We need a wheeled patrol robot that also gives out hand sanitizer, for winter sports venues. It drives the halls and forecourts, streams video, reads temperatures, speaks announcements and gives a touch-free dose to anyone who holds a hand out. It also carries up to 30 kg of supplies in a locked, lidded hold of at least 12 litres. Plan on 100 a year.

It must pass our barrier lanes and ride in a van: at most 700 mm long, 600 mm wide and 45 kg empty, so two people can lift it. The liquid should come out 750 to 1,000 mm above the floor, for standing and seated visitors, with at least 120 doses of 1.5 mL per fill. A flag should top out between 1.0 and 1.25 m so nobody trips over the thing in a crowd. It drives at 6 km/h for an 8 hour shift, fully loaded up 1 in 8 ramps and over 20 mm door sills, and must stop before a stair edge from full speed. Expect slush, rain between buildings and up to 35 °C. Someone will lean on the open lid, so allow 100 N at its edge. We already have the lidar: 103 mm across, 72 mm high, flat on top, with a 1/4-20 thread and two 4 mm dowel holes 88.9 mm apart in its foot. Keep its level view clear all round, bar five degrees at most.

We're a small sheet-metal and machining shop with two fitters. Aim for 12,000 euros to build one, lidar included, and 25,000 euros of tooling for the whole robot, so large injection moulds are out.

# The design

**What the floor asks of the wheels**

I allow 40 kg for the robot and 30 kg for its load, so about 690 N stands on the wheels. A 1 in 8 ramp takes 690 × sin 7.1° = 85 N, and rolling drag brings that to about 100 N.

The sill decides the layout. To pull a 180 mm wheel over 20 mm, the other wheels must push with 57/70 = 0.81 of its load. With four wheels, half the weight is climbing and half is pushing, so the pushing tyres need a grip of 0.81, which slush won't give. With six, the front pair carries about 36% and the other four need only 0.46. Six it is, steered by driving the two sides differently, so there is no steering gear to seal.

Six wheels on a rigid frame would leave some in the air on every sill. I fix the front pair to the frame and join the middle and rear wheels on each side by a rocking arm, with 103 mm from pivot to each axle. A 20 mm sill tilts the arm by 6° and lifts its pivot by only 10 mm. Rubber stops allow 10° each way.

Geared motors inside the frame are the obvious drive. But the middle and rear axles swing with their arms, so each side would need chains led out through its pivot, in the slush. Each wheel therefore gets a gearless hub motor. The ramp needs 100 × 0.09 / 6 = 1.5 N m per wheel, against 3 rated and 8 peak. The sill asks for 690 × 0.36 × 0.81 / 4 × 0.09 = 4.5 N m, but only for a moment. At 6 km/h the wheel turns at 18.5 rad/s, and 1.1 V s/rad gives 20 V of the 36 available. Turning on the spot, loaded, at a grip of 0.6, takes about 3.7 N m: above the rating, so for short turns only.

The axle is fixed, hollow for the motor's lead, and held at one end. If the loaded robot drops off a sill onto two wheels, I count three times the weight: 1 kN per wheel. At 53 mm from the arm's face, on a section of 361 mm³, that is 147 MPa. Even trebled by the step in the shank, it leaves room for the nut's preload below the 750 MPa at which quenched and tempered 42CrMo4 yields. The arms and front brackets take the same moment and aren't worked out yet. The brackets are 3 mm steel, with 34 of 84 mm left beside a window, and may need thicker sheet.

**A parked robot that must not rear up**

The arms have a price. A push backward on the dispenser tips the body about the pivots, not about the rear wheels. With the centre of gravity about 118 mm ahead of the pivots, 395 N × 118 / 792 = 59 N is enough. So on an even floor a sprung bolt stands under a beak on each arm whenever the brakes are on, and a solenoid draws it for driving. Parked, the lever becomes 221 mm to the rear tyres and the limit about 99 N. A forward push tips it over the front tyres at 395 × 201 / 882 = 90 N. Spring-applied brakes on the front and rear wheels hold 4 × 6 / 0.09 = 267 N, against 85 N on the ramp.

**Frame and heat**

The frame is one blank of 3 mm 5052, laser cut and folded to a tray 548 × 230 mm. A flat deck closes it to a box. A welded tube frame would still need a sealed box for the electronics, and more of our two fitters' time. The battery drops out below on its own tray.

The computer gives off 25 W in a closed box, in slush, so I want no fan or vent. It is bought with a conduction base and sits on a 0.25 mm thermal pad on solid deck. The heat runs into the frame's walls, which stand in the outside air of the wheel recesses.

**Covers without big moulds**

An injection mould for a body 530 × 370 × 272 mm would eat the whole tooling allowance, so the large covers are vacuum formed from 3 mm sheet. The white body bulges, which keeps width at the rim for the lid's gear but would lock it on a one-piece tool. I form it as two halves on one shared tool, bond them, and fill and paint the joint. Only the tyre and the wheel cap, at 600 a year each, earn moulds. Lenses, blocks and the dispenser's housings are printed in PA12.

The hold is a lift-out tub standing on a 3 mm grate. Its 300 N over a 200 mm span gives 7.5 N m on 177 mm³ of bars, or 42 MPa, where 6061-T6 yields at 240. The load then goes through the body floor and six metal spacers to the deck, and no plastic cover carries it.

**A dispenser above a lidar**

A column beside the lidar, wide enough for the 73 mm bottle at 150 mm from its axis, would hide 28° of view. On top of the lidar the dispenser hides nothing, and its outlet lands at about 865 mm. No wire can cross the lidar's window, so the pump runs on three AAA cells. The flag's 6 mm mast is the only thing in the level view: 6 mm at 205 mm is 1.7°. It is a glass-fibre whip, so it bends when knocked.

Lidar and dispenser ride on the lid, which swings 80° about rear hinges. The bottle tips with it, so its closure has a neck seal and a membrane vent. A folded bridge takes the lidar's weight to the flat lid frame, not to the dome.

Two gas springs of 68 N at 87 mm give 11.8 N m, against roughly 9.7 from a 4.1 kg lid, so it opens by itself once unlatched. At 0 °C the gas gives only 11.0, less the springs' tolerance, which must be settled with their maker. A person pushes it shut, and a sprung claw snaps over the striker. The claw's jaw is an arc about its pivot, so a pull on the lid can't turn it. The servo only pushes the claw aside, with up to 1 N m / 7 mm = 143 N. Without power, a 3 mm rod frees it through a security screw's hole.

**Wiring, stopping, assembly**

Motor leads run through the axles to sealed sockets in the frame's wall. One trunk crosses at the hinge to the lidar, cameras and stop button. The button breaks a line without which the main contactor opens and every controller shuts off its motor and brake coil.

Drop sensors look at the floor 480 mm beyond the tyres' contact. Stopping in 450 mm, with 50 ms of delay, needs 3.8 m/s², or 4 N m per wheel.

Frame, pivots and wheels come first, then electronics, deck and covers, body floor and shell. The rim plate, latch and lid are tried together on the bench and lowered in as one; the dispenser goes on last. For repair, the body lifts off by six screws.

**Check against the brief**

- Length 604 mm (limit 700), width 545 mm over the wheel caps (600), flag 1,117 mm (1,000 to 1,250), outlet about 865 mm (750 to 1,000): met. Moving the rear tyres by 82 mm makes the length about 686 mm, so the tyre guards may stand out only 7 mm at each end.
- Hold about 14.5 L, for 12 asked: met. Lidar view, 1.7° lost of 5 allowed: met. Its seat has the 1/4-20 screw and the dowels 88.9 mm apart: met.
- Video, temperatures, speech, touch-free dose: cameras, modem, loudspeaker and a port for the hand sensor are drawn; their working is to be tested.
- Mass: about 41 kg of the 45 allowed, by adding up the pieces, over my first estimate of 35, before tyre guards; to be weighed. The sums here take 40; the rest adds 1% to the wheels' load and 1 or 2 N to each push that tips the robot.
- 30 kg load, speed, ramp and sill: the workings above hold, but once the rear tyres are moved, the front pair carries 38% and a sill asks for a grip of 0.38 × 0.81 / 0.62 = 0.50 instead of 0.46. The tyres are still drawn smooth, and need a tread that gives this in slush; to be tested.
- Eight hours at an estimated 90 W, 15 of them for driving, is 720 Wh of 1,008. Driving loaded without a pause takes 15 N × 1.67 m/s = 25 W before losses, or 800 Wh in all, which 70 cells with 806 Wh would just cover, with nothing for losses. So the pack has 80 cells of 3.5 Ah, in eight staggered rows that take 137 × 193 mm of its 140 × 196. That leaves 208 Wh, or 26 W, for losses; to be tested, in the cold too.
- Doses: about 150, for 120 asked, from the 250 mL bottle, as the dip tube leaves the last 3 mm: met.
- Stair edge: to be tested with the motors braking, above all on slush, as it takes a grip of 3.8 / 9.81 = 0.39. The spring brakes alone, as after the stop button, take longer to bite and may need 600 mm, which is more than the sensors see: missed. So they must look 700 mm ahead, from 400 mm up in the white body. A beam that falls 400 in 660 mm meets a 1 in 8 ramp 88 / (1 − 660 / 3,200) = 111 mm down, which they must ignore, so they can't trip at 60 mm as now; from the present 160 mm up it would be about 180, as deep as a step. To be tested.
- 100 N on the open lid: each gas spring is pulled with about 360 N, against an end stop for 1 kN; the lugs and studs that carry it are still to be worked out. But the empty robot rears first, at about 395 × 0.19 / 1.0 = 75 N. Missed: the rear tyres must stand 0.26 m behind the centre of gravity, for 395 × 0.26 / 1.0 = 103 N, so little to spare on an estimated weight that a pull on the first robot's lid must prove it. As some 6 of the 40 kg move with them, they go back 70 / 0.85 = 82 mm, and the pivots 20 mm to spare the grip on sills.
- Slush, rain and 35 °C: to be tested. I expect the computer's base near 68 °C, with 80 allowed. The 12 V converter runs hot if every USB load comes on at once, so I'll measure it on the first robot, and lead its heat into the frame if need be.
- Cost and tooling: not costed, so neither 12,000 euros a robot nor 25,000 of tooling is shown; both must be priced before release. The shared shell tool, formed covers, folded frame and printed small parts serve them.

Two more trade-offs. The bare tyres lead, to climb sills, so the contact strips guard only the skirt between them, and feet in front of a tyre go unguarded: missed. Each end tyre needs a low guard with a contact strip, just clear of a sill, to push feet aside. And while it drives, 59 N on the dispenser still tips it. Fixed straight to the frame, its rubber stops would catch it only at 20°, so 17 mm spacers lower them to catch it at 10°; the push it then stands is to be tested. With the middle wheels on a sill, the arm tilts 6° one way and the body 2° the other, and these 8° still fit. On a sill at the very top of a 1 in 8 ramp it is about 12°, which squeezes the stops and takes load off the rear tyres: to be tested.

The model that follows still has the short wheelbase, bare end tyres and low drop sensors. Besides the open points above, don't release it before three things are worked out: longer arms, with a frame and cover that clear them; holders for the tyre guards, with inputs for their strips; and places for the drop sensors in the white body, with windows and leads.

design.py (build123d, millimetres) builds the pieces and their assembly, and ends with product, the parts list, where each made piece names the folder of its shop programs. Part 1 of 5:

FILE: design.py
"""Six-wheeled patrol robot with a touchless sanitizer dispenser. It drives toward -x; its left side is -y."""

import math
from functools import cache

from build123d import *


# Sheet and holes
SHEET, THIN = 3, 2  # aluminium 5052, bent at an inside radius of one thickness
SKIN = 3  # wall of the formed covers
CLEAR = {3: 3.4, 4: 4.5, 5: 5.5, 6: 6.6}  # ISO 273 medium
CLINCH = {3: (4.2, 6.3, 1.5), 4: (5.4, 7.9, 2), 5: (6.4, 8.7, 2), 6: (8.7, 11, 4)}  # self-clinching nuts: hole, body, height
SUNK_HEAD = 2.24  # ISO 10642, in diameters
WASHER_M4 = (4.3, 9, 0.8)  # ISO 7089
STUD_D, STANDOFF_D, STANDOFF_H = 4, 4.2, 8
GROMMET_HOLE, PANEL_HOLE = 10, 22.4  # the panel hole is to IEC 60947-5-1
PCB = 1.6

# Running gear
TYRE_D, TYRE_W, TYRE_SHOULDER = 180, 50, 20
AXLE_Z, WHEEL_Y = TYRE_D / 2, 246
FRONT_X, PIVOT_X, BOGIE_HALF = -218, 101, 103
BOGIE_SWING = 10.2

# Hub motor; its z runs outward along the axle from the middle of the tyre
BEARING_6001, BEARING_6003, BEARING_6004 = (12, 28, 8), (17, 35, 10), (20, 42, 12)
SEAT_6001, SEAT_6003, SEAT_6004 = (size[1] / 2 - 0.01 for size in (BEARING_6001, BEARING_6003, BEARING_6004))  # N7
RIM_R, RIM_LIP_R, RIM_LIP, RIM_WELL = 66, 68, 2, (-7, 11, 125)  # the well: from, to, diameter
TYRE_STRETCH = 3  # the tyre's bore is so much smaller than the rim
TYRE_FLANK_R = (75, 69.5)  # where its inner and outer flank begin; the inner one overhangs the rim and is cut back
HUB_IN, HUB_OUT, HUB_FLOOR, HUB_WALL, HUB_BOSS_R = -17, 19, 14, 2, 23
MAGNET_R, MAGNET_BORE_R, AIR_GAP, POLES, SLOTS = 60, 54, 0.5, 20, 24
STACK_IN, STACK_OUT = -10, 8
OUTER_BEARING_Z, INNER_BEARING_Z, WAVE_T = 7.5, -22, 0.5
COVER_BACK, SPIGOT_END, COVER_BOSS_END, COVER_BOSS_R, SPIGOT_BORE_R = -20, -11.5, -9, 23, 57
O_RING_Z, O_RING_BORE, O_RING_CORD, O_GROOVE_R, O_GROOVE_W = -14, 117, 1.5, 58.8, 2
NOSE_R, NOSE_END, NOSE_FLATS, NOSE_FLAT_L = 21, -32, 38, 7
SEAL, SEAL_Z = (22, 32, 7), -31  # DIN 3760
ENCODER_R = (20, 27)
COVER_SCREW_R, CAP_SCREW_R, HUB_THREAD, HUB_DRILL = 63, 19, 6.5, 8.5
MOUNT_Z = -53  # face of the bogie arm or front bracket
AXLE_END, AXLE_BORE, AXLE_FLATS, AXLE_THREAD, AXLE_PITCH = -84, 7, 14, 16, 1.5
AXLE_THREAD_END, AXLE_SPACER_T, AXLE_WASHER = -63, 6, (17, 30, 3)  # the washer is to ISO 7089
STATOR_SEAT, STATOR_IN, STATOR_OUT = 20, -9, 5
LEAD_SLOT, LEAD_SLOT_W = (-12, 5), 6
KEY, KEY_L, KEY_DEPTH, KEY_Z = 6, 12, 3.5, -2  # DIN 6885 A
BRAKE_R, BRAKE_SCREW_R, BRAKE_DISC, BRAKE_LEVER = 36, 31, (-31, -27), 56
BRAKE_LEAD, BRAKE_GROMMET_Z = (25, 0), 104
WHEEL_SOCKET_Z, WHEEL_SOCKET_D, WHEEL_SOCKET_BACK, WHEEL_SOCKET_NOSE = 156, 12, 12, 8
MOUNT_Y = WHEEL_Y + MOUNT_Z

# Bogie
ARM_T, ARM_BOSS_R, ARM_END_R, ARM_PILOT, ARM_SCREW_R = 10, 26, 21, 20, 17
ARM_WINDOWS, ARM_WINDOW_W, ARM_TAIL = [(-56, 50), (50, 38)], 22, 34  # each window: middle, length
HOUSING_R, HOUSING_L, HOUSING_PILOT, HOUSING_FLANGE, HOUSING_FLATS = 25, 63, 46, (78, 8), 54
HOUSING_BOLTS, DOUBLER_W, DOUBLER_T = (58, 27), 80, 4
PILOT_L = SHEET + DOUBLER_T
SHAFT_BORE, SHAFT_FLANGE, SHAFT_THREAD = 13, (46, 6), (20, 1, 9)  # for a KM4 locknut
SHAFT_BORE_END, DRILL_POINT = -4, 140
BUFFER_D, BUFFER_L, BUFFER_Y, BUFFER_REACH, BUFFER_SPACER = 25, 40, 180, 97, 17
ARM_BEAK, BEAK_ROOT_R, ARM_FALL = 139, 6.5, 25  # beak and tail fall away by this angle, to pass the rubber stops
LOCK_X, LOCK_Y, LOCK_Z, LOCK_D, LOCK_L, LOCK_NOSE = -51, 186, 82, 25, 45, (16, 10)  # the bogie lock's solenoid; its nose is M16 x 1
BOLT_D, BOLT_OUT, BOLT_STROKE, BOLT_PLAY = 8, 11, 10, 1.5
LOCK_BRACKET_H, LOCK_BOLTS, LOCK_GROMMET = 44, (23, 28), (-45, 150)

# Chassis
COVER_L, COVER_W, COVER_Z, DECK_TOP = 578, 415, 68, 195
COVER_CORNER, COVER_EDGE, COVER_DRAFT = 24, 10, 3
COVER_OPENING = (390, 296, 40)
FRONT_ARCH, MIDDLE_ARCH, REAR_ARCH = (80, 130), (36, 146), (90, 132)  # width and top, behind the wheels
MIDDLE_ARCH_X, REAR_ARCH_X, ARCH_CORNER = PIVOT_X - BOGIE_HALF + 3, PIVOT_X + BOGIE_HALF - 5, 5
SONAR_X, SONAR_Z, SONAR_HOLE, SONAR_D, SONAR_L = (-127, 101), 162, 20, 16, 22
END_SONAR_Y, END_SONAR_Z, SENSOR_GROMMET_Y, SENSOR_HOLE, SENSOR_TIE = 168, 128, 134, 16, (212, 126)
DROP_AT, DROP_TILT, DROP_SPLAY, DROP_SENSOR, DROP_HOLES = (258, 162), 20, 20, (20, 31, 11), [(-7, -12.7), (-7, 12.7)]
WEDGE, WEDGE_SCREWS, DROP_PORT = (24, 34, 10), [(1, -5.5), (1, 5.5)], 25
EDGE_L, EDGE_H, EDGE_T, EDGE_Z, EDGE_LEAD_Y, EDGE_HOLE = 350, 12, 7, 78, 160, 8  # safety edges
CONTACTOR, CONTACTOR_Z, CONTACTOR_STUDS = (40, 34, 38), 142, 52
FRAME_L, FRAME_W, FRAME_Z, FRAME_FLANGE, FRAME_LIP = 548, 230, 52, 191, 24
FRAME_NOTCH, FRAME_RELIEF_H, EDGE_BREAK = 5, 8, 0.3  # the corner reliefs lie below the skirt, and their edges are broken
DECK_Z = DECK_TOP - SKIN - SHEET
FLANGE_Z = DECK_Z - SHEET
DECK_L, DECK_W, DECK_WINDOW_R = 544, 312, 8
BRACKET_W, BRACKET_TOP_Y, BRACKET_FOOT_Y, BRACKET_BOLTS = 84, 172, 96, 56
SHIM_T, SHIM_W = 1, 28  # between a front bracket and the frame's flange
BRACKET_TOP = FLANGE_Z - SHIM_T
BUS_Z = 118  # the drive bus runs between battery and wall
PANEL_Y, PANEL_Z, PANEL_PORT = 55, 142, 30  # main switch and charge socket in the rear wall
FUSES, FUSE_HOLE, FUSE_BODY, FUSE_PORT = {"main": (-90, PANEL_Z), "left": (90, 112), "right": (90, PANEL_Z)}, 16.3, 40, 22  # beside them
BATTERY_X, BATTERY = -90, (140, 196, 80)
BAY_SCREWS, FOOT, BAY_GASKET, BAY_GAP = (192, 84), (20, 14), 1.5, 1.25
STRAP_W, STRAP_PAD, STRAP_BOLTS = 30, 10, 172
DRIVER_X, DRIVER_Y, DRIVER, DRIVER_HOLES = (FRONT_X, 47, 155), 54, (90, 66), (81, 57)
POWER_X, POWER, POWER_HOLES = 233, (62, 200), (52, 95)
CONTROL_X, CONTROL, CONTROL_HOLES = 10, (70, 214), (61, 90)
COMPUTER_X, COMPUTER, COMPUTER_STUDS = -148, (100, 130, 38), (70, 144)
COMPUTER_BASE_W, COMPUTER_PAD_T = 158, 0.25  # its base plate over the flanges, and the thermal pad under it
COMPUTER_Z = DECK_Z + SHEET + COMPUTER_PAD_T
DRIVER_PAD = (-20, 12)  # under the transistors

# Sockets on the boards, in the order of their numbers
DRIVER_PLUGS = {"bus A": (11, -27.7), "bus B": (-11, -27.7), "phases": (-20, 27), "sensors": (13, 28), "brake": (-32, 28)}
POWER_PLUGS = {"battery": (-16, -80), "left": (-20, -26), "right": (-20, 30), "link": (-20, 60), "contactor": (12, -58), "coil": (-6, -52),
               "left fuse": (0, -33), "right fuse": (0, 23)}
CONTROL_PLUGS = {"link": (28, -42), "lid": (28.5, 28), "computer": (-18, -48), "USB": (-18, 48), "latch": (-28, -64), "speaker": (0, -86),
                 "mast": (0, 86), "left front lamp": (-28, -76), "right front lamp": (-28, 76), "left rear lamp": (28, -76),
                 "right rear lamp": (28, 76), "left front sonar": (-17, -86), "right front sonar": (-17, 86),
                 "left rear sonar": (17, -86), "right rear sonar": (17, 86),
                 "left front end sonar": (-28, -100), "right front end sonar": (-28, 100), "left rear end sonar": (28, -100),
                 "right rear end sonar": (28, 100), "left front drop": (-15, -100), "right front drop": (-15, 100),
                 "left rear drop": (15, -100), "right rear drop": (15, 100), "front edge": (0, -100), "rear edge": (0, 100), "lid switch": (-29, -53),
                 "interlock": (29, 66)}
LAMP_PLUG, DOSER_PLUGS = (9, 0), {"cells": (-14.5, -6), "pump": (-14.5, 6)}

# Body; its pieces are drawn about its own upright centre line, at their height above the floor
BODY_X, BODY_L, BODY_W, BODY_CORNER, BODY_END_R = -10, 530, 370, 122, 600
SHELL_Z, RIM_Z = 243, 515
BOND_LINE = 0.2  # adhesive between the halves of the shell, sanded flush
SHELL_ROWS = [(SHELL_Z, 4), (310, 1), (375, 0), (440, 1), (480, 3), (RIM_Z, 7)]  # height, inset from the widest outline
PLINTH_INSET, PLINTH_H, PLINTH_DRAFT, PLINTH_EDGE, PLINTH_PLAY = 7, 51, 3, 6, 0.1
PLINTH_TOP = DECK_TOP + PLINTH_H + 2 * PLINTH_PLAY
PLINTH_OPENING = (390, 230, 8)
FLOOR_GAP, FLOOR_GASKET_W = 5.8, 8  # foam between plinth and floor takes up the scatter of the two formings
FLOOR_Z = PLINTH_TOP + FLOOR_GAP
LAMP_Z, LAMP_BOARD, LAMP_HOLES = 225, (54, 27), (46, 21)
HEAD_LAMP = dict(at=(-250, 74), facing=169, length=66, height=17, depth=16)
TAIL_LAMP = dict(at=(169, 165), facing=71, length=120, height=12, depth=18)
DEPTH_CAMERA = dict(at=(-257, 0), facing=180, length=56, height=17, depth=13)
DISC_X, DISC_Z, DISC_D, DISC_PROUD, DISC_HOLE = 30, 459, 78, 4, 67
SPEAKER_Y, SPEAKER_SCREW_R = 172, 28
SPACER_X, SPACER_Y, SPACER_AF, SPACER_NECK = 170, 132, 13, 11
POST_X, POST_Y, POST_AF, POST_STUD = 188, 106, 10, 12
FLOOR_L, FLOOR_W, FLOOR_CORNER, FLOOR_T, FLOOR_OPENING = 404, 326, 45, 4, (290, 200, 20)
GRATE, GRATE_SCREWS, CABLE_HOLE, SIDE_CABLE_X = (270, 230, 8), (220, 216), 25, 38
FLOOR_TOP = FLOOR_Z + FLOOR_T
TUB_Z = FLOOR_TOP + SHEET
RIM_PLATE_Z, RIM_PLATE_T, RIM_PLATE_INSET, RIM_PLATE_END = 494, 6, 13, 215
RIM_PLATE_TOP = RIM_PLATE_Z + RIM_PLATE_T
FINGER_NOTCH, LID_BUFFER_AT, LID_BUFFER_D = (100, 152), (-216, 100), 12
LOWER_BLOCK, UPPER_BLOCK, BLOCK_W, BLOCK_H = (55, 155), (80, 163), 24, 22
TUB, TUB_WALL, TUB_DRAFT, TUB_FLANGE, TIE_Z = (320, 220, 50), 2, 3, 18, 320
TUB_TOP = RIM_PLATE_TOP + 1.5 + TUB_WALL  # the load goes to the grate, not to the flange
GASKET_EDGE, GASKET_W, GASKET_T = 17, 9, 8

# Lid
LEDGE_INSET, LEDGE_NOTCH, DOME_TOP = 12.5, 5.5, 636
LIDAR_X, LIDAR_D, LIDAR_H, SEAT_H = 15, 103, 72, 7
# height, middle, half length, half width, fullness (2 is an ellipse)
DOME_ROWS = [(505, 0, 241, 166, 3.15), (544, 0, 227, 155, 2.95), (574, 1, 206, 140, 2.75), (599, 4, 177, 121, 2.55),
             (618, 8, 140, 99, 2.35), (630, 12, 100, 79, 2.15), (DOME_TOP, LIDAR_X, 62, 62, 2.0)]
LID_TOP = RIM_Z - SKIN
LID_Z = LID_TOP - SHEET
LIDAR_Z = DOME_TOP + SEAT_H
SEAT_D, SEAT_SPIGOT, SEAT_DROP, SEAT_SCREWS, SEAT_GAP, SEAT_FOAM = 108, 83, 5, (52, 44), 2, 3
LIDAR_DOWELS, LIDAR_LEAD = 88.9, 28  # the lidar's standard foot, with a 1/4-20 thread in its middle
BRIDGE_W, BRIDGE_TOP, BRIDGE_SLOPE, BRIDGE_STUDS = 80, 48, 60, (56, 260)
STOP_AT, STOP_TILT, STOP_LAND = (158, 0, 616), 25, 34
CAMERA_Z, CAMERA_PITCH, CAMERA_TILT, CAMERA_BACK, CAMERA_PORT = 553, 40, 28, 42, 16
CAMERA_AIM_X, CAMERA_SCREWS, CAMERA_STUDS = -220, 20, (-163, 100)
HINGE_X, HINGE_Y, HINGE_Z, HINGE_HOLES, LEAF_L, LEAF_T, LID_SWING = 247, 35, RIM_Z, (223, 24), 32, 4, 80
DOME_BLOCK, DOME_BLOCK_H, DOME_BLOCK_TURN, DOME_BLOCK_FACE = (75, 147), 16, 3.6, (13.1, 8.7)  # the face: from the screw, at foot and top
END_BLOCK_X, END_BLOCK_Y, END_BLOCK_TURN, END_BLOCK_FACE = (-217, 217.5), 66, 75, (11, 20.5, 130)  # the face: from the screw, lean, crown
TRUNK_SLOT = (182, 234, 22)  # from, to, width
LUG_W, LUG_PIN, LUG_STUDS = 40, 23, (22, 15)
STAY_Y, STAY_FOOT_X, STAY_HEAD_X, STAY_TUBE, STAY_D, STAY_STROKE = 150, 100, 150, 184, 15, 140
SHOULDER = (8, 16)  # ISO 7379
PIN_Z = LID_Z - LUG_PIN
LATCH_X, LATCH_Z, STRIKER_Y, CLAW_SWING, CLAW_WASHER, CLAW_BORE = -208, 459, 8, 22, 0.8, 8.1
CRANK_AT, CRANK_R, CRANK_PIN, LATCH_SWING = (1, -30), 7, 4, 120  # the servo's crank, from the claw's pivot
SPRING_PINS, SPRING_PIN_D, SPRING_Z, SPRING_D, SPRING_WIRE, SPRING_FREE = [(0, -14), (34, -14)], 3, 7.5, 7, 0.8, 25
RELEASE_X, LID_SWITCH_AT, LID_SWITCH = -244, (-200, -70), (8, 20)
SERVO_FACE, SERVO_TAB, SERVO_HOLES, SERVO_BOLTS, SERVO_STANDOFF = 16, 2.5, (48, 10), (44, 34), 20  # a standard 40 x 20 servo
HATCH, HATCH_T, HATCH_SCREWS = (316, 216, 48), 1.5, (236, 98)
USB_HUB_X, USB_HUB, RADIO_AT, RADIO = -75, (40, 100, 16), (90, -58), (70, 50, 18)

# Mast
MAST_X, MAST_Y, MAST_D, MAST_Z, MAST_TOP = 22, 205, 6, 478, 1117
FERRULE_D, FERRULE_L, FERRULE_THREAD, FERRULE_M, FERRULE_PITCH = 14, 30, 16, 10, 1.5
BEACON_D, BEACON_L, BEACON_TAIL, PENNANT_L, PENNANT_DROOP, CLOTH = 16, 110, 36, 150, 26, 0.5

# Dispenser; its z runs up from the underside of the head
CUP_D, CUP_H, CUP_FLOOR, CUP_GRUB_Z = 100, 55, 4, 40
DISPENSER_D, DISPENSER_OFFSET, DISPENSER_FACING = 73, 5, 122
BOTTLE_H, NECK = 68, (24, 3, 10)  # 24 mm neck: diameter, pitch, length
WAIST_W, WAIST_DEPTH = 6, 2.5  # groove round the bottle, inside the cup
HEAD_H, HEAD_WALL, SPOUT_REACH, SPOUT_W, SPOUT_H = 95, 2, 66, 28, 14
NOZZLE_X, SENSOR_X, TUBE_Z, PUMP_Z = 57, 44, 90, 45
BULKHEAD_Y, HEAD_SCREWS = 10, [(30.5, -5), (-27, -15)]
DOSER_X, DOSER, DOSER_HOLES, DOSER_Z = 30, (38, 23), [(37, -8), (37, 8)], 86.2
CUP_Z = LIDAR_Z + LIDAR_H
HEAD_Z = CUP_Z + CUP_FLOOR + BOTTLE_H

SUBTRACT, INTERSECT = Mode.SUBTRACT, Mode.INTERSECT


# Shapes that several pieces share

def grid(dx, dy, x=0, y=0):
    """The four corners of a rectangle about (x, y)."""
    return [(x + i * dx / 2, y + j * dy / 2) for i in (-1, 1) for j in (-1, 1)]


def circle_of(count, radius, start=0):
    turns = [math.radians(start + 360 * k / count) for k in range(count)]
    return [(radius * math.cos(turn), radius * math.sin(turn)) for turn in turns]


def board_holes(pitch, x=0):
    """Two rows of three holes about x."""
    return [(x + i * pitch[0] / 2, j * pitch[1]) for i in (-1, 1) for j in (-1, 0, 1)]


def rod(d, z0, z1, x=0, y=0):
    return Solid.make_cylinder(d / 2, z1 - z0, Plane((x, y, z0)))


def rods(d, z0, z1, spots):
    return [rod(d, z0, z1, *spot) for spot in spots]


def block(x0, x1, y0, y1, z0, z1):
    return Solid.make_box(x1 - x0, y1 - y0, z1 - z0, Plane((x0, y0, z0)))


def turned(profile):
    """The solid of a (radius, z) profile about z."""
    return Solid.revolve(Face(Wire.make_polygon([(r, 0, z) for r, z in profile])), 360, Axis.Z)


def hexagon(across, z0, z1):
    corners = [(x, y, z0) for x, y in circle_of(6, across / math.sqrt(3))]
    return Solid.extrude(Face(Wire.make_polygon(corners)), (0, 0, z1 - z0))


def facing(at, way):
    """A place at a point, with its z along a direction."""
    return Plane(origin=at, z_dir=way).location


def folded(middle, t):
    """The section of a sheet that is folded along this middle line."""
    points = [Vector(p) for p in middle]
    ways = [(b - a).normalized() for a, b in zip(points, points[1:])]
    lefts = [Vector(-way.Y, way.X) for way in ways]
    mitres = [lefts[0], *((a + b) / (1 + a.dot(b)) for a, b in zip(lefts, lefts[1:])), lefts[-1]]
    left, right = ([p + m * side * t / 2 for p, m in zip(points, mitres)] for side in (1, -1))
    section = Face(Wire.make_polygon(right + left[::-1]))
    for k in range(1, len(ways)):
        inner, outer = (left, right) if ways[k - 1].cross(ways[k]).Z > 0 else (right, left)
        for corner, radius in ((inner[k], t), (outer[k], 2 * t)):
            section = section.fillet_2d(radius, [section.vertices().sort_by_distance(corner)[0]])
    return section


def double_d(d, flats):
    with BuildSketch() as sketch:
        Circle(d / 2)
        Rectangle(2 * d, flats, mode=INTERSECT)
    return sketch.sketch


def axle_hole():
    return double_d(AXLE_THREAD + 0.25, AXLE_FLATS + 0.15)


def plan(inset, z=0):
    """The body's outline from above: straight sides, round corners, bowed ends."""
    y = BODY_W / 2 - BODY_CORNER
    bow = Vector(math.sqrt((BODY_END_R - BODY_CORNER) ** 2 - y ** 2), y)
    centre, r = Vector(BODY_L / 2 - BODY_END_R, 0) + bow, BODY_CORNER - inset
    corner = [centre + way.normalized() * r for way in (bow, bow.normalized() + Vector(0, 1), Vector(0, 1))]
    end = [*((p.X, -p.Y) for p in corner[::-1]), (BODY_L / 2 - inset, 0), *((p.X, p.Y) for p in corner)]
    edges = []
    for side in (1, -1):
        points = [(side * px, side * py, z) for px, py in end]
        edges += [Edge.make_three_point_arc(*points[k:k + 3]) for k in (0, 2, 4)]
        edges.append(Edge.make_line(points[-1], (-points[-1][0], points[-1][1], z)))
    return Face(Wire(edges))


def barrel_rows(past):
    (z0, first), *middle, (z1, last) = SHELL_ROWS
    return [(z0 - past, first + 0.06 * past), *middle, (z1 + past, last + 0.17 * past)]


@cache
def barrel(wall=0, past=0):
    """The white body as a solid, less a wall, and running past its top and bottom."""
    return Solid.make_loft([plan(inset + wall, z).outer_wire() for z, inset in barrel_rows(past)])


@cache
def plinth_form(wall=0, past=0):
    with BuildPart() as form:
        foot = plan(PLINTH_INSET + wall - past * math.tan(math.radians(PLINTH_DRAFT)), DECK_TOP + PLINTH_PLAY - past)
        extrude(foot, PLINTH_H - wall + past, taper=PLINTH_DRAFT)
        fillet(form.edges().group_by(Axis.Z)[-1], PLINTH_EDGE - wall)
    return form.part


def cover_form(wall=0, past=0):
    grow = past * math.tan(math.radians(COVER_DRAFT)) - wall
    with BuildPart() as form:
        with BuildSketch(Plane.XY.offset(COVER_Z - past)):
            RectangleRounded(COVER_L + 2 * grow, COVER_W + 2 * grow, COVER_CORNER + grow)
        extrude(amount=DECK_TOP - wall - COVER_Z + past, taper=COVER_DRAFT)
        fillet(form.edges().group_by(Axis.Z)[-1], COVER_EDGE - wall)
    return form.part


def tub_outline(grow):
    with BuildSketch() as sketch:
        RectangleRounded(TUB[0] + 2 * grow, TUB[1] + 2 * grow, TUB[2] + grow)
    return sketch.sketch


def tub_form(wall=0):
    with BuildPart() as form:
        with BuildSketch(Plane((0, 0, TUB_TOP), x_dir=(1, 0, 0), z_dir=(0, 0, -1))):
            add(tub_outline(-wall))
        extrude(amount=TUB_TOP - TUB_Z - wall, taper=TUB_DRAFT)
        fillet(form.edges().group_by(Axis.Z)[0], 20 - wall)
    return form.part


def oval(z, x, a, b, n):
    points = []
    for c, s in circle_of(32, 1):
        r = (abs(c) ** n + abs(s) ** n) ** (-1 / n)
        points.append((x + a * r * s, b * r * c, z))
    return Wire([Edge.make_spline(points, periodic=True, parameters=list(range(33)))])


def stop_place():
    return Pos(STOP_AT) * Rot(0, STOP_TILT, 0)


@cache
def dome_form(wall=0):
    """The dome as a solid, less a wall, with the flat land for the stop button."""
    rows = []
    for k, (z, x, a, b, n) in enumerate(DOME_ROWS):
        low, high = DOME_ROWS[max(k - 1, 0)], DOME_ROWS[min(k + 1, len(DOME_ROWS) - 1)]
        leans = [math.atan2(low[i] - high[i], high[0] - low[0]) for i in (2, 3)]
        drop = wall if z == DOME_TOP else wall * sum(map(math.sin, leans)) / 2
        da, db = ((wall - drop * math.sin(lean)) / math.cos(lean) for lean in leans)
        rows.append((z - drop, x, a - da, b - db, n))
    land = STOP_LAND / 2 - wall * math.tan(math.pi / 12)
    with BuildPart() as form:
        add(Solid.make_loft([oval(*row) for row in rows]))
        add(stop_place() * turned([(0, -wall), (land, -wall), (land + 13, -wall - 7.5), (0, -wall - 7.5)]))
    return form.part


def camera_plane():
    """The face of the camera bracket; the cameras look up along its normal, at faces."""
    look = Vector(-math.cos(math.radians(CAMERA_TILT)), 0, math.sin(math.radians(CAMERA_TILT)))
    return Plane(Vector(CAMERA_AIM_X, 0, CAMERA_Z) - look * CAMERA_BACK, x_dir=(0, -1, 0), z_dir=look)


def camera_spots():
    return [(k * CAMERA_PITCH, 0) for k in (-1, 0, 1)]


def camera_screws(x=0):
    return [(x + k * CAMERA_SCREWS / 2, k * CAMERA_SCREWS / 2) for k in (-1, 1)]


def camera_ports():
    """Where each camera's axis leaves the dome, square to its skin."""
    face = camera_plane()
    skin = dome_form().faces().sort_by(SortBy.AREA)
    skin = skin.filter_by(GeomType.BSPLINE)[-1]
    hits = [skin.find_intersection_points(Axis(face.from_local_coords(spot), face.z_dir))[0] for spot in camera_spots()]
    return [Plane(point, z_dir=normal) for point, normal in hits]


def lamp_plane(lamp, side):
    turn = math.radians(lamp["facing"])
    out = Vector(math.cos(turn), side * math.sin(turn))
    return Plane((lamp["at"][0], side * lamp["at"][1], LAMP_Z), x_dir=(-out.Y, out.X, 0), z_dir=out)


def lamp_screws():
    return [(k * LAMP_HOLES[0] / 2, k * LAMP_HOLES[1] / 2) for k in (-1, 1)]


def sonar_plane(x, side):
    lean = math.radians(COVER_DRAFT)
    y = COVER_W / 2 - (SONAR_Z - COVER_Z) * math.tan(lean)
    return Plane((x, side * y, SONAR_Z), x_dir=(1, 0, 0), z_dir=(0, side * math.cos(lean), math.sin(lean)))


def end_plane(way, y, z):
    """On the cover's front (way -1) or rear face, with z outward and y up."""
    lean = math.radians(COVER_DRAFT)
    x = COVER_L / 2 - (z - COVER_Z) * math.tan(lean)
    return Plane((way * x, y, z), x_dir=(0, way, 0), z_dir=(way * math.cos(lean), 0, math.sin(lean)))


def cover_ports():
    """Plane and diameter of the holes for eight sonars, four drop sensors and the safety edges' leads."""
    return [*((sonar_plane(x, side), SONAR_HOLE) for x in SONAR_X for side in (-1, 1)),
            *((end_plane(way, side * END_SONAR_Y, END_SONAR_Z), SONAR_HOLE) for way in (-1, 1) for side in (-1, 1)),
            *((drop_port(way, side), DROP_PORT) for way in (-1, 1) for side in (-1, 1)),
            *((end_plane(way, way * EDGE_LEAD_Y, EDGE_Z), EDGE_HOLE) for way in (-1, 1))]


def drop_plane(way, side):
    """Under a drop sensor's wedge, on the frame's side wall, with z outward."""
    tilt = math.radians(DROP_TILT)
    return Plane((way * DROP_AT[0], side * FRAME_W / 2, DROP_AT[1]), x_dir=(way * math.cos(tilt), 0, -math.sin(tilt)), z_dir=(0, side, 0))


def wedge_face():
    return Pos(0, 0, WEDGE[2]) * Rot(0, -DROP_SPLAY, 0)


def drop_eye(way, side):
    """The middle of a drop sensor. It looks along x, at the floor 480 or more beyond the tyre's contact and 30 outside its track."""
    return Plane(drop_plane(way, side).location * wedge_face() * Pos(0, 0, DROP_SENSOR[2] / 2))


def drop_port(way, side):
    """Where its beam leaves the cover."""
    eye = drop_eye(way, side)
    at = end_plane(way, 0, COVER_Z).intersect(Axis(eye.origin, eye.x_dir))
    return end_plane(way, at.Y, at.Z)


def arches():
    """Middle, width and top of the notches that the axles and brakes pass."""
    return [(FRONT_X, *FRONT_ARCH), (MIDDLE_ARCH_X, *MIDDLE_ARCH), (REAR_ARCH_X, *REAR_ARCH)]


def bay_opening():
    with BuildSketch() as opening:
        RectangleRounded(BATTERY[0] + 8, BATTERY[1] + 4, 5)
        RectangleRounded(STRAP_BOLTS + 20, STRAP_W + 4, 3)
    return opening.sketch


def tray_outline():
    with BuildSketch() as outline:
        Rectangle(BATTERY[0] + 22, BATTERY[1] + 18)
        Rectangle(BAY_SCREWS[0] + 20, BAY_SCREWS[1] + 20)
        fillet(outline.vertices(), 8)
        with Locations(grid(*BAY_SCREWS)):
            Circle(CLEAR[5] / 2, mode=SUBTRACT)
    return outline.sketch


def lid_outline(inset, notch):
    """The body's outline, notched for the hinges' knuckles to so far ahead of their axis."""
    with BuildSketch() as outline:
        add(plan(inset))
        with Locations([(HINGE_X - notch, side * HINGE_Y) for side in (-1, 1)]):
            RectangleRounded(40, 50, 5.5, align=(Align.MIN, Align.CENTER), mode=SUBTRACT)
    return outline.sketch


def lug_studs(x=0, y=0, side=1):
    return [(x + k * LUG_STUDS[0] / 2, y + side * LUG_STUDS[1]) for k in (-1, 1)]


def stay_ends(lid=0, side=-1):
    """A gas spring's two pins, with the lid open by that angle."""
    y = side * STAY_Y
    head = Vector(STAY_HEAD_X - HINGE_X, 0, PIN_Z - HINGE_Z).rotate(Axis.Y, lid) + Vector(HINGE_X, y, HINGE_Z)
    return Vector(STAY_FOOT_X, y, FLOOR_TOP + LUG_PIN), head


def stay_length(lid=0):
    foot, head = stay_ends(lid)
    return (head - foot).length


# Hole patterns that two pieces share
SPACER_SPOTS = [(i * SPACER_X, j * SPACER_Y) for i in (-1, 0, 1) for j in (-1, 1)]
POST_SPOTS = grid(2 * POST_X, 2 * POST_Y)
DECK_SPACER_SPOTS = [(BODY_X + x, y) for x, y in SPACER_SPOTS]
DECK_END_SPOTS = grid(FRAME_L - 32, 120)
COVER_SPOTS = grid(430, 90, BODY_X)
BUFFER_SPOTS = grid(2 * BUFFER_REACH, 2 * BUFFER_Y, PIVOT_X)
BRACKET_TOP_SPOTS = grid(BRACKET_BOLTS, 2 * BRACKET_TOP_Y, FRONT_X)
BRACKET_FOOT_SPOTS = grid(BRACKET_BOLTS, 2 * BRACKET_FOOT_Y, FRONT_X)
SENSOR_GROMMET_SPOTS = [(x, side * SENSOR_GROMMET_Y) for x in SONAR_X for side in (-1, 1)]
REAR_ARCH_CROWN = (REAR_ARCH_X, REAR_ARCH[1] - ARCH_CORNER)  # middle of its round top, which clears the brake until the stop is squeezed by 26
BRAKE_SPOTS = circle_of(6, BRAKE_SCREW_R, 30)
FRONT_BRAKE_SPOTS, REAR_BRAKE_SPOTS = BRAKE_SPOTS[1::2], [BRAKE_SPOTS[k] for k in (2, 3, 5)]
ARM_BRAKE_SPOTS = [(BOGIE_HALF + x, y) for x, y in REAR_BRAKE_SPOTS]
ARM_LEAD_SPOTS = [(BOGIE_HALF + k * BRAKE_LEAD[0], BRAKE_LEAD[1]) for k in (-1, 1)]
ARM_HOLES = [(CLEAR[5], circle_of(4, ARM_SCREW_R, 45)), (CLEAR[4], ARM_BRAKE_SPOTS), (AXLE_BORE, ARM_LEAD_SPOTS)]
LOCK_SPOTS = [(LOCK_X + LOCK_BOLTS[0], LOCK_Z + k * LOCK_BOLTS[1] / 2) for k in (-1, 1)]
REAR_PORTS = [((-PANEL_Y, PANEL_Z), PANEL_PORT), ((PANEL_Y, PANEL_Z), PANEL_PORT), *((spot, FUSE_PORT) for spot in FUSES.values())]
CONTACTOR_SPOTS = circle_of(2, CONTACTOR_STUDS / 2)
BAY_SPOTS = grid(*BAY_SCREWS, BATTERY_X)
STRAP_SPOTS = [(BATTERY_X + k * STRAP_BOLTS / 2, 0) for k in (-1, 1)]
DRIVER_SPOTS = [spot for x in DRIVER_X for side in (-1, 1) for spot in grid(*DRIVER_HOLES, x, side * DRIVER_Y)]
POWER_SPOTS, CONTROL_SPOTS = board_holes(POWER_HOLES, POWER_X), board_holes(CONTROL_HOLES, CONTROL_X)
COMPUTER_SPOTS = grid(*COMPUTER_STUDS, COMPUTER_X)
LOWER_BLOCK_SPOTS = grid(2 * LOWER_BLOCK[0], 2 * LOWER_BLOCK[1])
UPPER_BLOCK_SPOTS = grid(2 * UPPER_BLOCK[0], 2 * UPPER_BLOCK[1])
HINGE_SPOTS = [(HINGE_HOLES[0], side * HINGE_Y + k * HINGE_HOLES[1] / 2) for side in (-1, 1) for k in (-1, 1)]
SERVO_BRACKET_SPOTS = [(LATCH_X + k * SERVO_BOLTS[0] / 2, -SERVO_BOLTS[1]) for k in (-1, 1)]
SERVO_SPOTS = grid(*SERVO_HOLES, -10, 0)
CRANK_PIN_SPOT = circle_of(1, CRANK_R, LATCH_SWING / 2 - 90)[0]
DOME_BLOCK_SPOTS = grid(2 * DOME_BLOCK[0], 2 * DOME_BLOCK[1])
END_BLOCK_SPOTS = [(x, side * END_BLOCK_Y) for x in END_BLOCK_X for side in (-1, 1)]
BRIDGE_SPOTS = grid(*BRIDGE_STUDS, LIDAR_X)
HATCH_SPOTS = [*grid(HATCH_SCREWS[0], 2 * HATCH_SCREWS[1]), *circle_of(2, HATCH_SCREWS[1], 90)]
CAMERA_STUD_SPOTS = [(CAMERA_STUDS[0], k * CAMERA_STUDS[1] / 2) for k in (-1, 1)]
USB_HUB_EARS = [(0, k * (USB_HUB[1] / 2 + 7)) for k in (-1, 1)]
RADIO_EARS = [(k * (RADIO[0] / 2 + 7), -12) for k in (-1, 1)]
FOOT_LUG_Y, HEAD_LUG_Y = STAY_Y - SHOULDER[1] / 2, STAY_Y + SHOULDER[1] / 2 + SHEET
STAY_FOOT_SPOTS = [spot for side in (-1, 1) for spot in lug_studs(STAY_FOOT_X, side * FOOT_LUG_Y, -side)]
LID_LUG_SPOTS = [*(spot for side in (-1, 1) for spot in lug_studs(STAY_HEAD_X, side * HEAD_LUG_Y, -side)), *lug_studs(LATCH_X, STRIKER_Y)]
LID_STUD_SPOTS = [*BRIDGE_SPOTS, *CAMERA_STUD_SPOTS,
                  *((USB_HUB_X + x, y) for x, y in USB_HUB_EARS), *((RADIO_AT[0] + x, RADIO_AT[1] + y) for x, y in RADIO_EARS)]


def brake_grommets(side):
    """In the side wall, for the front and the rear brake."""
    return [(x - side * BRAKE_LEAD[0], BRAKE_GROMMET_Z) for x in (FRONT_X, PIVOT_X + BOGIE_HALF)]


# Wheel

def make_tyre():
    """Stretched over a cone onto the rim, where it lies between two lips."""
    bore = RIM_R - TYRE_STRETCH / 2
    with BuildPart() as tyre:
        with BuildSketch(Plane.XZ) as section:
            with Locations((bore, 0)):
                Rectangle(TYRE_D / 2 - bore, TYRE_W, align=(Align.MIN, Align.CENTER))
            fillet(section.vertices().group_by(Axis.X)[-1], TYRE_SHOULDER)
        revolve(axis=Axis.Z)
        for lip, r, flank in zip(RIM_SEAT[:2], TYRE_FLANK_R, (-TYRE_W / 2, TYRE_W / 2)):
            add(turned([(0, lip), (RIM_LIP_R + 0.3, lip), (r, flank), (0, flank)]), mode=SUBTRACT)
    return tyre.part


HUB_RIM = [(RIM_LIP_R - 1, HUB_OUT), (RIM_LIP_R, HUB_OUT - 1), (RIM_LIP_R, HUB_IN)]
RIM_SEAT = (HUB_IN + RIM_LIP, HUB_OUT - RIM_LIP, 2 * RIM_R)
MAGNET_SEAT = [(MAGNET_R + 0.5, HUB_IN), (MAGNET_R, HUB_IN + 1.2), (MAGNET_R, STACK_OUT)]
HUB_POCKET_R, HUB_DISH_R = MAGNET_R - 1, RIM_R - 4
SEAT_FLOOR = OUTER_BEARING_Z + BEARING_6001[2]
HUB_BEARING_SEAT = [(SEAT_6001 + 0.5, STACK_OUT), (SEAT_6001, STACK_OUT + 0.5), (SEAT_6001, SEAT_FLOOR)]
HUB_RELIEF = (20, SEAT_FLOOR + 0.5)  # clears the bearing's inner ring


def make_hub():
    """Rim and rotor housing in one, with the seat of a 6001 bearing"""
    with BuildPart() as hub:
        add(turned([(0, HUB_OUT), *HUB_RIM, *MAGNET_SEAT, *HUB_BEARING_SEAT, (0, SEAT_FLOOR)]))
        for z0, z1, d in (RIM_SEAT, RIM_WELL):
            add(make_ring(d, TYRE_D, z1 - z0, z0), mode=SUBTRACT)
        add(rod(HUB_RELIEF[0], SEAT_FLOOR, HUB_RELIEF[1]), mode=SUBTRACT)
        add(make_ring(2 * HUB_BOSS_R, 2 * HUB_POCKET_R, HUB_FLOOR - STACK_OUT, STACK_OUT), mode=SUBTRACT)
        add(make_ring(2 * HUB_BOSS_R, 2 * HUB_DISH_R, HUB_OUT - HUB_FLOOR - HUB_WALL, HUB_FLOOR + HUB_WALL), mode=SUBTRACT)
        for d, depth in ((3, HUB_THREAD), (2.5, HUB_DRILL)):
            add(rods(d, HUB_IN, HUB_IN + depth, circle_of(6, COVER_SCREW_R)), mode=SUBTRACT)
            add(rods(d, HUB_OUT - depth, HUB_OUT, circle_of(4, CAP_SCREW_R)), mode=SUBTRACT)
    return hub.part


COVER_INSIDE = [(ENCODER_R[0] - 0.5, COVER_BOSS_END), (ENCODER_R[0] - 0.03, COVER_BOSS_END - 0.5), (ENCODER_R[0] - 0.03, SPIGOT_END),
                (MAGNET_R - 0.5, SPIGOT_END), (MAGNET_R - 0.02, SPIGOT_END - 0.5), (MAGNET_R - 0.02, HUB_IN), (RIM_LIP_R, HUB_IN)]
COVER_OUTSIDE = [(NOSE_R - 0.5, NOSE_END), (NOSE_R, NOSE_END + 0.5), (NOSE_R, COVER_BACK), (RIM_LIP_R - 0.5, COVER_BACK),
                 (RIM_LIP_R, COVER_BACK + 0.5)]
COVER_WEB_R, COVER_FLOOR = 14.5, COVER_BACK + HUB_WALL
COVER_BEARING_SEAT = [(SEAT_6003 + 0.5, COVER_BOSS_END), (SEAT_6003, COVER_BOSS_END - 1),
                      (SEAT_6003, INNER_BEARING_Z), (COVER_WEB_R, INNER_BEARING_Z)]
COVER_SEAL_SEAT = [(SEAL[1] / 2 + 0.4, NOSE_END), (SEAL[1] / 2, SEAL_Z), (SEAL[1] / 2, SEAL_Z + SEAL[2]), (COVER_WEB_R, SEAL_Z + SEAL[2])]


def make_hub_cover():
    """Carries the 6003 bearing and the lip seal; the flats on its nose drive the brake disc"""
    with BuildPart() as cover:
        add(turned([*COVER_OUTSIDE, *COVER_INSIDE[::-1], *COVER_BEARING_SEAT, *COVER_SEAL_SEAT[::-1]]))
        add(make_ring(2 * O_GROOVE_R, 2 * RIM_R, O_GROOVE_W, O_RING_Z - O_GROOVE_W / 2), mode=SUBTRACT)
        add(make_ring(2 * COVER_BOSS_R, 2 * SPIGOT_BORE_R, SPIGOT_END - COVER_FLOOR, COVER_FLOOR), mode=SUBTRACT)
        with PolarLocations(0, 2):
            add(block(-NOSE_R, NOSE_R, NOSE_FLATS / 2, NOSE_R + 1, NOSE_END, NOSE_END + NOSE_FLAT_L), mode=SUBTRACT)
        add(rods(CLEAR[3], COVER_BACK, HUB_IN, circle_of(6, COVER_SCREW_R)), mode=SUBTRACT)
    return cover.part


COLLAR_R, COLLAR_Z, AXLE_TIP = 11.25, INNER_BEARING_Z + BEARING_6003[2], OUTER_BEARING_Z + BEARING_6001[2]
JOURNAL_R, FLATS_END = BEARING_6003[0] / 2 - 0.005, MOUNT_Z + 3
JOURNAL_END = MOUNT_Z + 1  # inside the sleeve: arm or bracket sit on the plain shank, and the nut clamps the whole stack
AXLE_INBOARD = [(AXLE_THREAD / 2 - 1, AXLE_END), (AXLE_THREAD / 2, AXLE_END + 1), (AXLE_THREAD / 2, JOURNAL_END),
                (JOURNAL_R, JOURNAL_END + 0.5), (JOURNAL_R, COLLAR_Z), (COLLAR_R, COLLAR_Z)]
TIP_R, WAVE_Z = BEARING_6001[0] / 2 - 0.005, OUTER_BEARING_Z - WAVE_T  # g6: the inner ring slides, and the wave washer preloads it
BOND_R = STATOR_SEAT / 2 - 0.02  # play for retaining compound
AXLE_OUTBOARD = [(TIP_R - 0.4, AXLE_TIP), (TIP_R, AXLE_TIP - 0.8), (TIP_R, WAVE_Z), (8.5, WAVE_Z), (8.5, STATOR_OUT + 1),
                 (BOND_R - 0.5, STATOR_OUT + 1), (BOND_R, STATOR_OUT), (BOND_R, STATOR_IN), (COLLAR_R, STATOR_IN)]
AXLE_BORE_END, LEAD_GROOVE_R = LEAD_SLOT[1] - AXLE_BORE, 6.2


def make_axle():
    """Hollow for the motor's lead, which enters by the slot under the stator; a groove leads it there as the stator slides on"""
    with BuildPart() as axle:
        add(turned([(0, AXLE_END), *AXLE_INBOARD, *AXLE_OUTBOARD[::-1], (0, AXLE_TIP)]))
        with Locations(Plane.YX.offset(-AXLE_END)):
            Hole(AXLE_BORE / 2, AXLE_BORE_END - AXLE_END)
        add(turned([(0, AXLE_BORE_END), (AXLE_BORE / 2, AXLE_BORE_END), (0, AXLE_BORE_END + 1.27)]), mode=SUBTRACT)
        with PolarLocations(0, 2):
            add(block(-COLLAR_R, COLLAR_R, AXLE_FLATS / 2, COLLAR_R, AXLE_END, FLATS_END), mode=SUBTRACT)
        with BuildSketch(Plane.XZ):
            with Locations((0, sum(LEAD_SLOT) / 2)):
                SlotOverall(LEAD_SLOT[1] - LEAD_SLOT[0], LEAD_SLOT_W, rotation=90)
        extrude(amount=-2 * COLLAR_R, mode=SUBTRACT)
        add(block(-LEAD_SLOT_W / 2, LEAD_SLOT_W / 2, LEAD_GROOVE_R, COLLAR_R, 0, WAVE_Z), mode=SUBTRACT)
        with BuildSketch(Plane.XZ.offset(STATOR_SEAT / 2 - KEY_DEPTH)):
            with Locations((0, KEY_Z)):
                SlotOverall(KEY_L, KEY, rotation=90)
        extrude(amount=KEY, mode=SUBTRACT)
    return axle.part


def make_key():
    with BuildPart() as key:
        with BuildSketch(Plane.XZ):
            SlotOverall(KEY_L, KEY, rotation=90)
        extrude(amount=KEY)
    return key.part


def make_stator():
    """Wound stack with Hall sensors, on a keyed carrier"""
    with BuildPart() as stator:
        with BuildSketch(Plane.XY.offset(STACK_IN)):
            Circle(MAGNET_BORE_R - AIR_GAP)
            Circle(31, mode=SUBTRACT)
            with PolarLocations(MAGNET_BORE_R - 8, SLOTS, 180 / SLOTS):
                Rectangle(20, 1.6, mode=SUBTRACT)
        extrude(amount=STACK_OUT - STACK_IN)
        with BuildSketch(Plane.XY.offset(STACK_IN - 4)):
            with PolarLocations(44, SLOTS):
                Rectangle(13, 7.5)
        extrude(amount=STACK_OUT - STACK_IN + 8)
        add([rod(63, -5, -2), rod(32, STATOR_IN, STATOR_OUT)])
        add(rod(STATOR_SEAT, STATOR_IN, STATOR_OUT), mode=SUBTRACT)
        add(block(-KEY / 2, KEY / 2, KEY_DEPTH - KEY - STATOR_SEAT / 2 - 0.3, 0, STATOR_IN, STATOR_OUT), mode=SUBTRACT)
    return stator.part


def make_encoder_head():
    with BuildPart() as head:
        add(make_ring(36, 60, PCB, -5 - PCB))
        add(block(-20, 20, 10, 31, -8, 0), mode=INTERSECT)
        add(block(-3.5, 3.5, 21, 26, -8.2, -5 - PCB))
    return head.part


def make_magnet_ring():
    with BuildPart() as ring:
        with BuildSketch():
            Circle(MAGNET_R - 0.03)
            Circle(MAGNET_BORE_R, mode=SUBTRACT)
            with PolarLocations(MAGNET_BORE_R, POLES):
                Rectangle(5, 2, mode=SUBTRACT)
        extrude(amount=STACK_OUT - STACK_IN)
    return ring.part


CAP_R, CAP_WALL, CAP_DISH, CAP_CROWN, CAP_RIM = RIM_LIP_R - 0.5, 2, (27, 35), 7.5, 0.3

def make_wheel_cap():
    """A crowned face with a sunken middle that takes its four screws."""
    with BuildPart() as cap:
        with BuildSketch(Plane.XZ) as section:
            with BuildLine():
                Polyline((CAP_DISH[1], CAP_CROWN), (CAP_DISH[0], CAP_WALL), (0, CAP_WALL), (0, 0), (CAP_DISH[0] + 0.6, 0),
                         (CAP_DISH[1] + 0.6, CAP_CROWN - CAP_WALL))
                RadiusArc((CAP_DISH[1] + 0.6, CAP_CROWN - CAP_WALL), (CAP_R, CAP_RIM), 98)
                Line((CAP_R, CAP_RIM), (CAP_R - 0.1, CAP_RIM + CAP_WALL))
                RadiusArc((CAP_DISH[1], CAP_CROWN), (CAP_R - 0.1, CAP_RIM + CAP_WALL), 100)
            make_face()
            fillet(section.vertices().filter_by_position(Axis.X, 1, CAP_R - 1), 3)
        revolve(axis=Axis.Z)
        add(rods(CLEAR[3], 0, CAP_WALL, circle_of(4, CAP_SCREW_R)), mode=SUBTRACT)
    return cap.part


def make_brake():
    """Coil body, armature and end plate of a spring-applied brake; its lever, under the skirt, frees the wheel for pushing"""
    with BuildPart() as brake:
        add(make_ring(SEAL[0] + 2, 2 * BRAKE_R, 18, MOUNT_Z))
        add(make_ring(2 * NOSE_R + 3, 2 * BRAKE_R - 2, 3.9, BRAKE_DISC[0] - 4))
        add(make_ring(2 * NOSE_R + 3, 2 * BRAKE_R, 2.4, BRAKE_DISC[1] + 0.1))
        add(rods(4, BRAKE_DISC[0] - 1, BRAKE_DISC[1] + 1, circle_of(3, BRAKE_R - 3.5, 30)))
        add(block(-4, 4, -BRAKE_LEVER, 3 - BRAKE_R, BRAKE_DISC[0] - 4, BRAKE_DISC[0] - 1))
        add(rod(10, BRAKE_DISC[0] - 12, BRAKE_DISC[0] - 1, 0, -BRAKE_LEVER))
        add(rods(4, MOUNT_Z, MOUNT_Z + 10, BRAKE_SPOTS), mode=SUBTRACT)
    return brake.part


def make_brake_disc():
    with BuildPart() as disc:
        with BuildSketch(Plane.XY.offset(BRAKE_DISC[0])):
            Circle(BRAKE_R - 6)
            add(double_d(2 * NOSE_R + 0.15, NOSE_FLATS + 0.15), mode=SUBTRACT)
        extrude(amount=BRAKE_DISC[1] - BRAKE_DISC[0])
    return disc.part


def make_sleeve(bore, d, length):
    with BuildPart() as sleeve:
        add(make_ring(bore, d, length))
        chamfer(sleeve.edges().filter_by(GeomType.CIRCLE), 0.4)
    return sleeve.part


AXLE_SLEEVE = (BEARING_6003[0] + 0.05, SEAL[0], INNER_BEARING_Z - MOUNT_Z)
PIVOT_SPACER = (BEARING_6004[0] + 0.1, 25, HOUSING_L - 2 * BEARING_6004[2])


def make_axle_sleeve():
    """Clamped between the bearing and the arm; the lip seal runs on it"""
    return make_sleeve(*AXLE_SLEEVE)


def make_axle_spacer():
    """Makes the thin front bracket up to the length of the axle's shank"""
    return make_ring(AXLE_THREAD + 0.4, AXLE_WASHER[1], AXLE_SPACER_T)


def make_wheel_socket():
    """Fitted from inside the frame's wall, which begins at z = 0; the motor's plug passes axle nut, washer and arm"""
    with BuildPart() as socket:
        add([rod(WHEEL_SOCKET_D, -WHEEL_SOCKET_BACK, WHEEL_SOCKET_NOSE), rod(16, -3, 0)])
        add(rod(9, WHEEL_SOCKET_NOSE - 10, WHEEL_SOCKET_NOSE), mode=SUBTRACT)
    return socket.part


# Bogie

def make_pivot_spacer():
    return make_sleeve(*PIVOT_SPACER)


def make_bogie_arm():
    """Its tail carries the rear brake, and its beak comes down on the lock's bolt; turned over, it serves the other side"""
    lean = (ARM_BOSS_R - ARM_END_R) / BOGIE_HALF
    flank = Vector(lean, math.sqrt(1 - lean ** 2))
    root, tip = flank * ARM_BOSS_R, flank * ARM_END_R + Vector(BOGIE_HALF, 0)
    back, end = Vector(circle_of(1, ARM_END_R, 90 - ARM_FALL)[0]) + Vector(BOGIE_HALF, 0), BOGIE_HALF + ARM_TAIL
    fall, ledge = math.tan(math.radians(ARM_FALL)), LOCK_Z + BOLT_D / 2 + BOLT_PLAY - AXLE_Z
    with BuildPart() as arm:
        with BuildSketch() as outline:
            Polygon((0, -ARM_BOSS_R), (end, -ARM_BOSS_R), (end, back.Y - (end - back.X) * fall),
                    (back.X, back.Y), (tip.X, tip.Y), (root.X, root.Y), align=None)
            fillet(outline.vertices().group_by(Axis.X)[-1], 8)
            Circle(ARM_BOSS_R)
            Polygon((-root.X, root.Y), (-tip.X, tip.Y), (-tip.X, -tip.Y), (-root.X, -root.Y), align=None)
            Polygon((-back.X, back.Y), (-ARM_BEAK, back.Y - (ARM_BEAK - back.X) * fall), (-ARM_BEAK, ledge), (-back.X, ledge), align=None)
            with PolarLocations(BOGIE_HALF, 2):
                Circle(ARM_END_R)
                add(axle_hole(), mode=SUBTRACT)
            fillet(outline.vertices().sort_by_distance((-BOGIE_HALF - ARM_END_R, ledge))[0], BEAK_ROOT_R)
            fillet(outline.vertices().group_by(Axis.X)[0], 1)
            for x, length in ARM_WINDOWS:
                with Locations((x, 0)):
                    SlotOverall(length, ARM_WINDOW_W, mode=SUBTRACT)
            Circle(ARM_PILOT / 2, mode=SUBTRACT)
        extrude(amount=ARM_T)
        for d, spots in ARM_HOLES:
            add(rods(d, 0, ARM_T, spots), mode=SUBTRACT)
    return arm.part


# Bogie lock. Whenever the wheels' brakes are on, a sprung bolt stands under the arm's beak: the body can't rear about the pivots,
# and stands on its whole wheelbase. The bolt is drawn for driving, so that the bogie follows the ground. Its z runs along the bolt.

PLUNGER = (13, -24, -8)  # diameter, from, to


def make_lock_bracket():
    wall = FRAME_W / 2 + SHEET / 2 - LOCK_Y
    with BuildPart() as bracket:
        with BuildSketch(Plane.XZ):
            add(folded([(wall, LOCK_BOLTS[0] + 10), (wall, SHEET / 2), (LOCK_D / 2 + 1, SHEET / 2)], SHEET))
        extrude(amount=LOCK_BRACKET_H / 2, both=True)
        fillet(bracket.edges().filter_by(Axis.Z).group_by(Axis.X)[-1], 15)
        add(rod(LOCK_NOSE[0] + 0.2, 0, SHEET), mode=SUBTRACT)
        with BuildSketch(Plane.YZ.offset(wall)):
            with Locations([(k * LOCK_BOLTS[1] / 2, LOCK_BOLTS[0]) for k in (-1, 1)]):
                Circle(CLEAR[5] / 2)
        extrude(amount=SHEET, both=True, mode=SUBTRACT)
    return bracket.part


def make_lock_solenoid():
    d, back, front = PLUNGER
    with BuildPart() as solenoid:
        add([rod(LOCK_D, -LOCK_L, 0), rod(LOCK_NOSE[0], 0, LOCK_NOSE[1])])
        add([rod(d + 0.06, back - BOLT_STROKE, front), rod(BOLT_D + 0.06, front, LOCK_NOSE[1])], mode=SUBTRACT)
    return solenoid.part


def make_lock_bolt():
    with BuildPart() as bolt:
        add([rod(*PLUNGER), rod(BOLT_D, PLUNGER[2], LOCK_NOSE[1] + BOLT_OUT)])
        chamfer(bolt.edges().group_by(Axis.Z)[-1], 0.5)
    return bolt.part


HOUSING_SHOULDER_R, HOUSING_WAIST = 18.5, (26, 48, 44)  # the waist: from, to, diameter
HOUSING_SEAT = [(SEAT_6004 + 0.4, 0), (SEAT_6004, 0.8), (SEAT_6004, BEARING_6004[2]),
                (HOUSING_SHOULDER_R, BEARING_6004[2])]
HOUSING_INBOARD = [(HOUSING_PILOT / 2 - 0.5, 0), (HOUSING_PILOT / 2, 0.5), (HOUSING_PILOT / 2, PILOT_L), (HOUSING_FLANGE[0] / 2, PILOT_L)]
HOUSING_OUTBOARD = [(HOUSING_R - 0.5, HOUSING_L), (HOUSING_R, HOUSING_L - 0.5), (HOUSING_R, PILOT_L + HOUSING_FLANGE[1]),
                    (HOUSING_FLANGE[0] / 2, PILOT_L + HOUSING_FLANGE[1])]
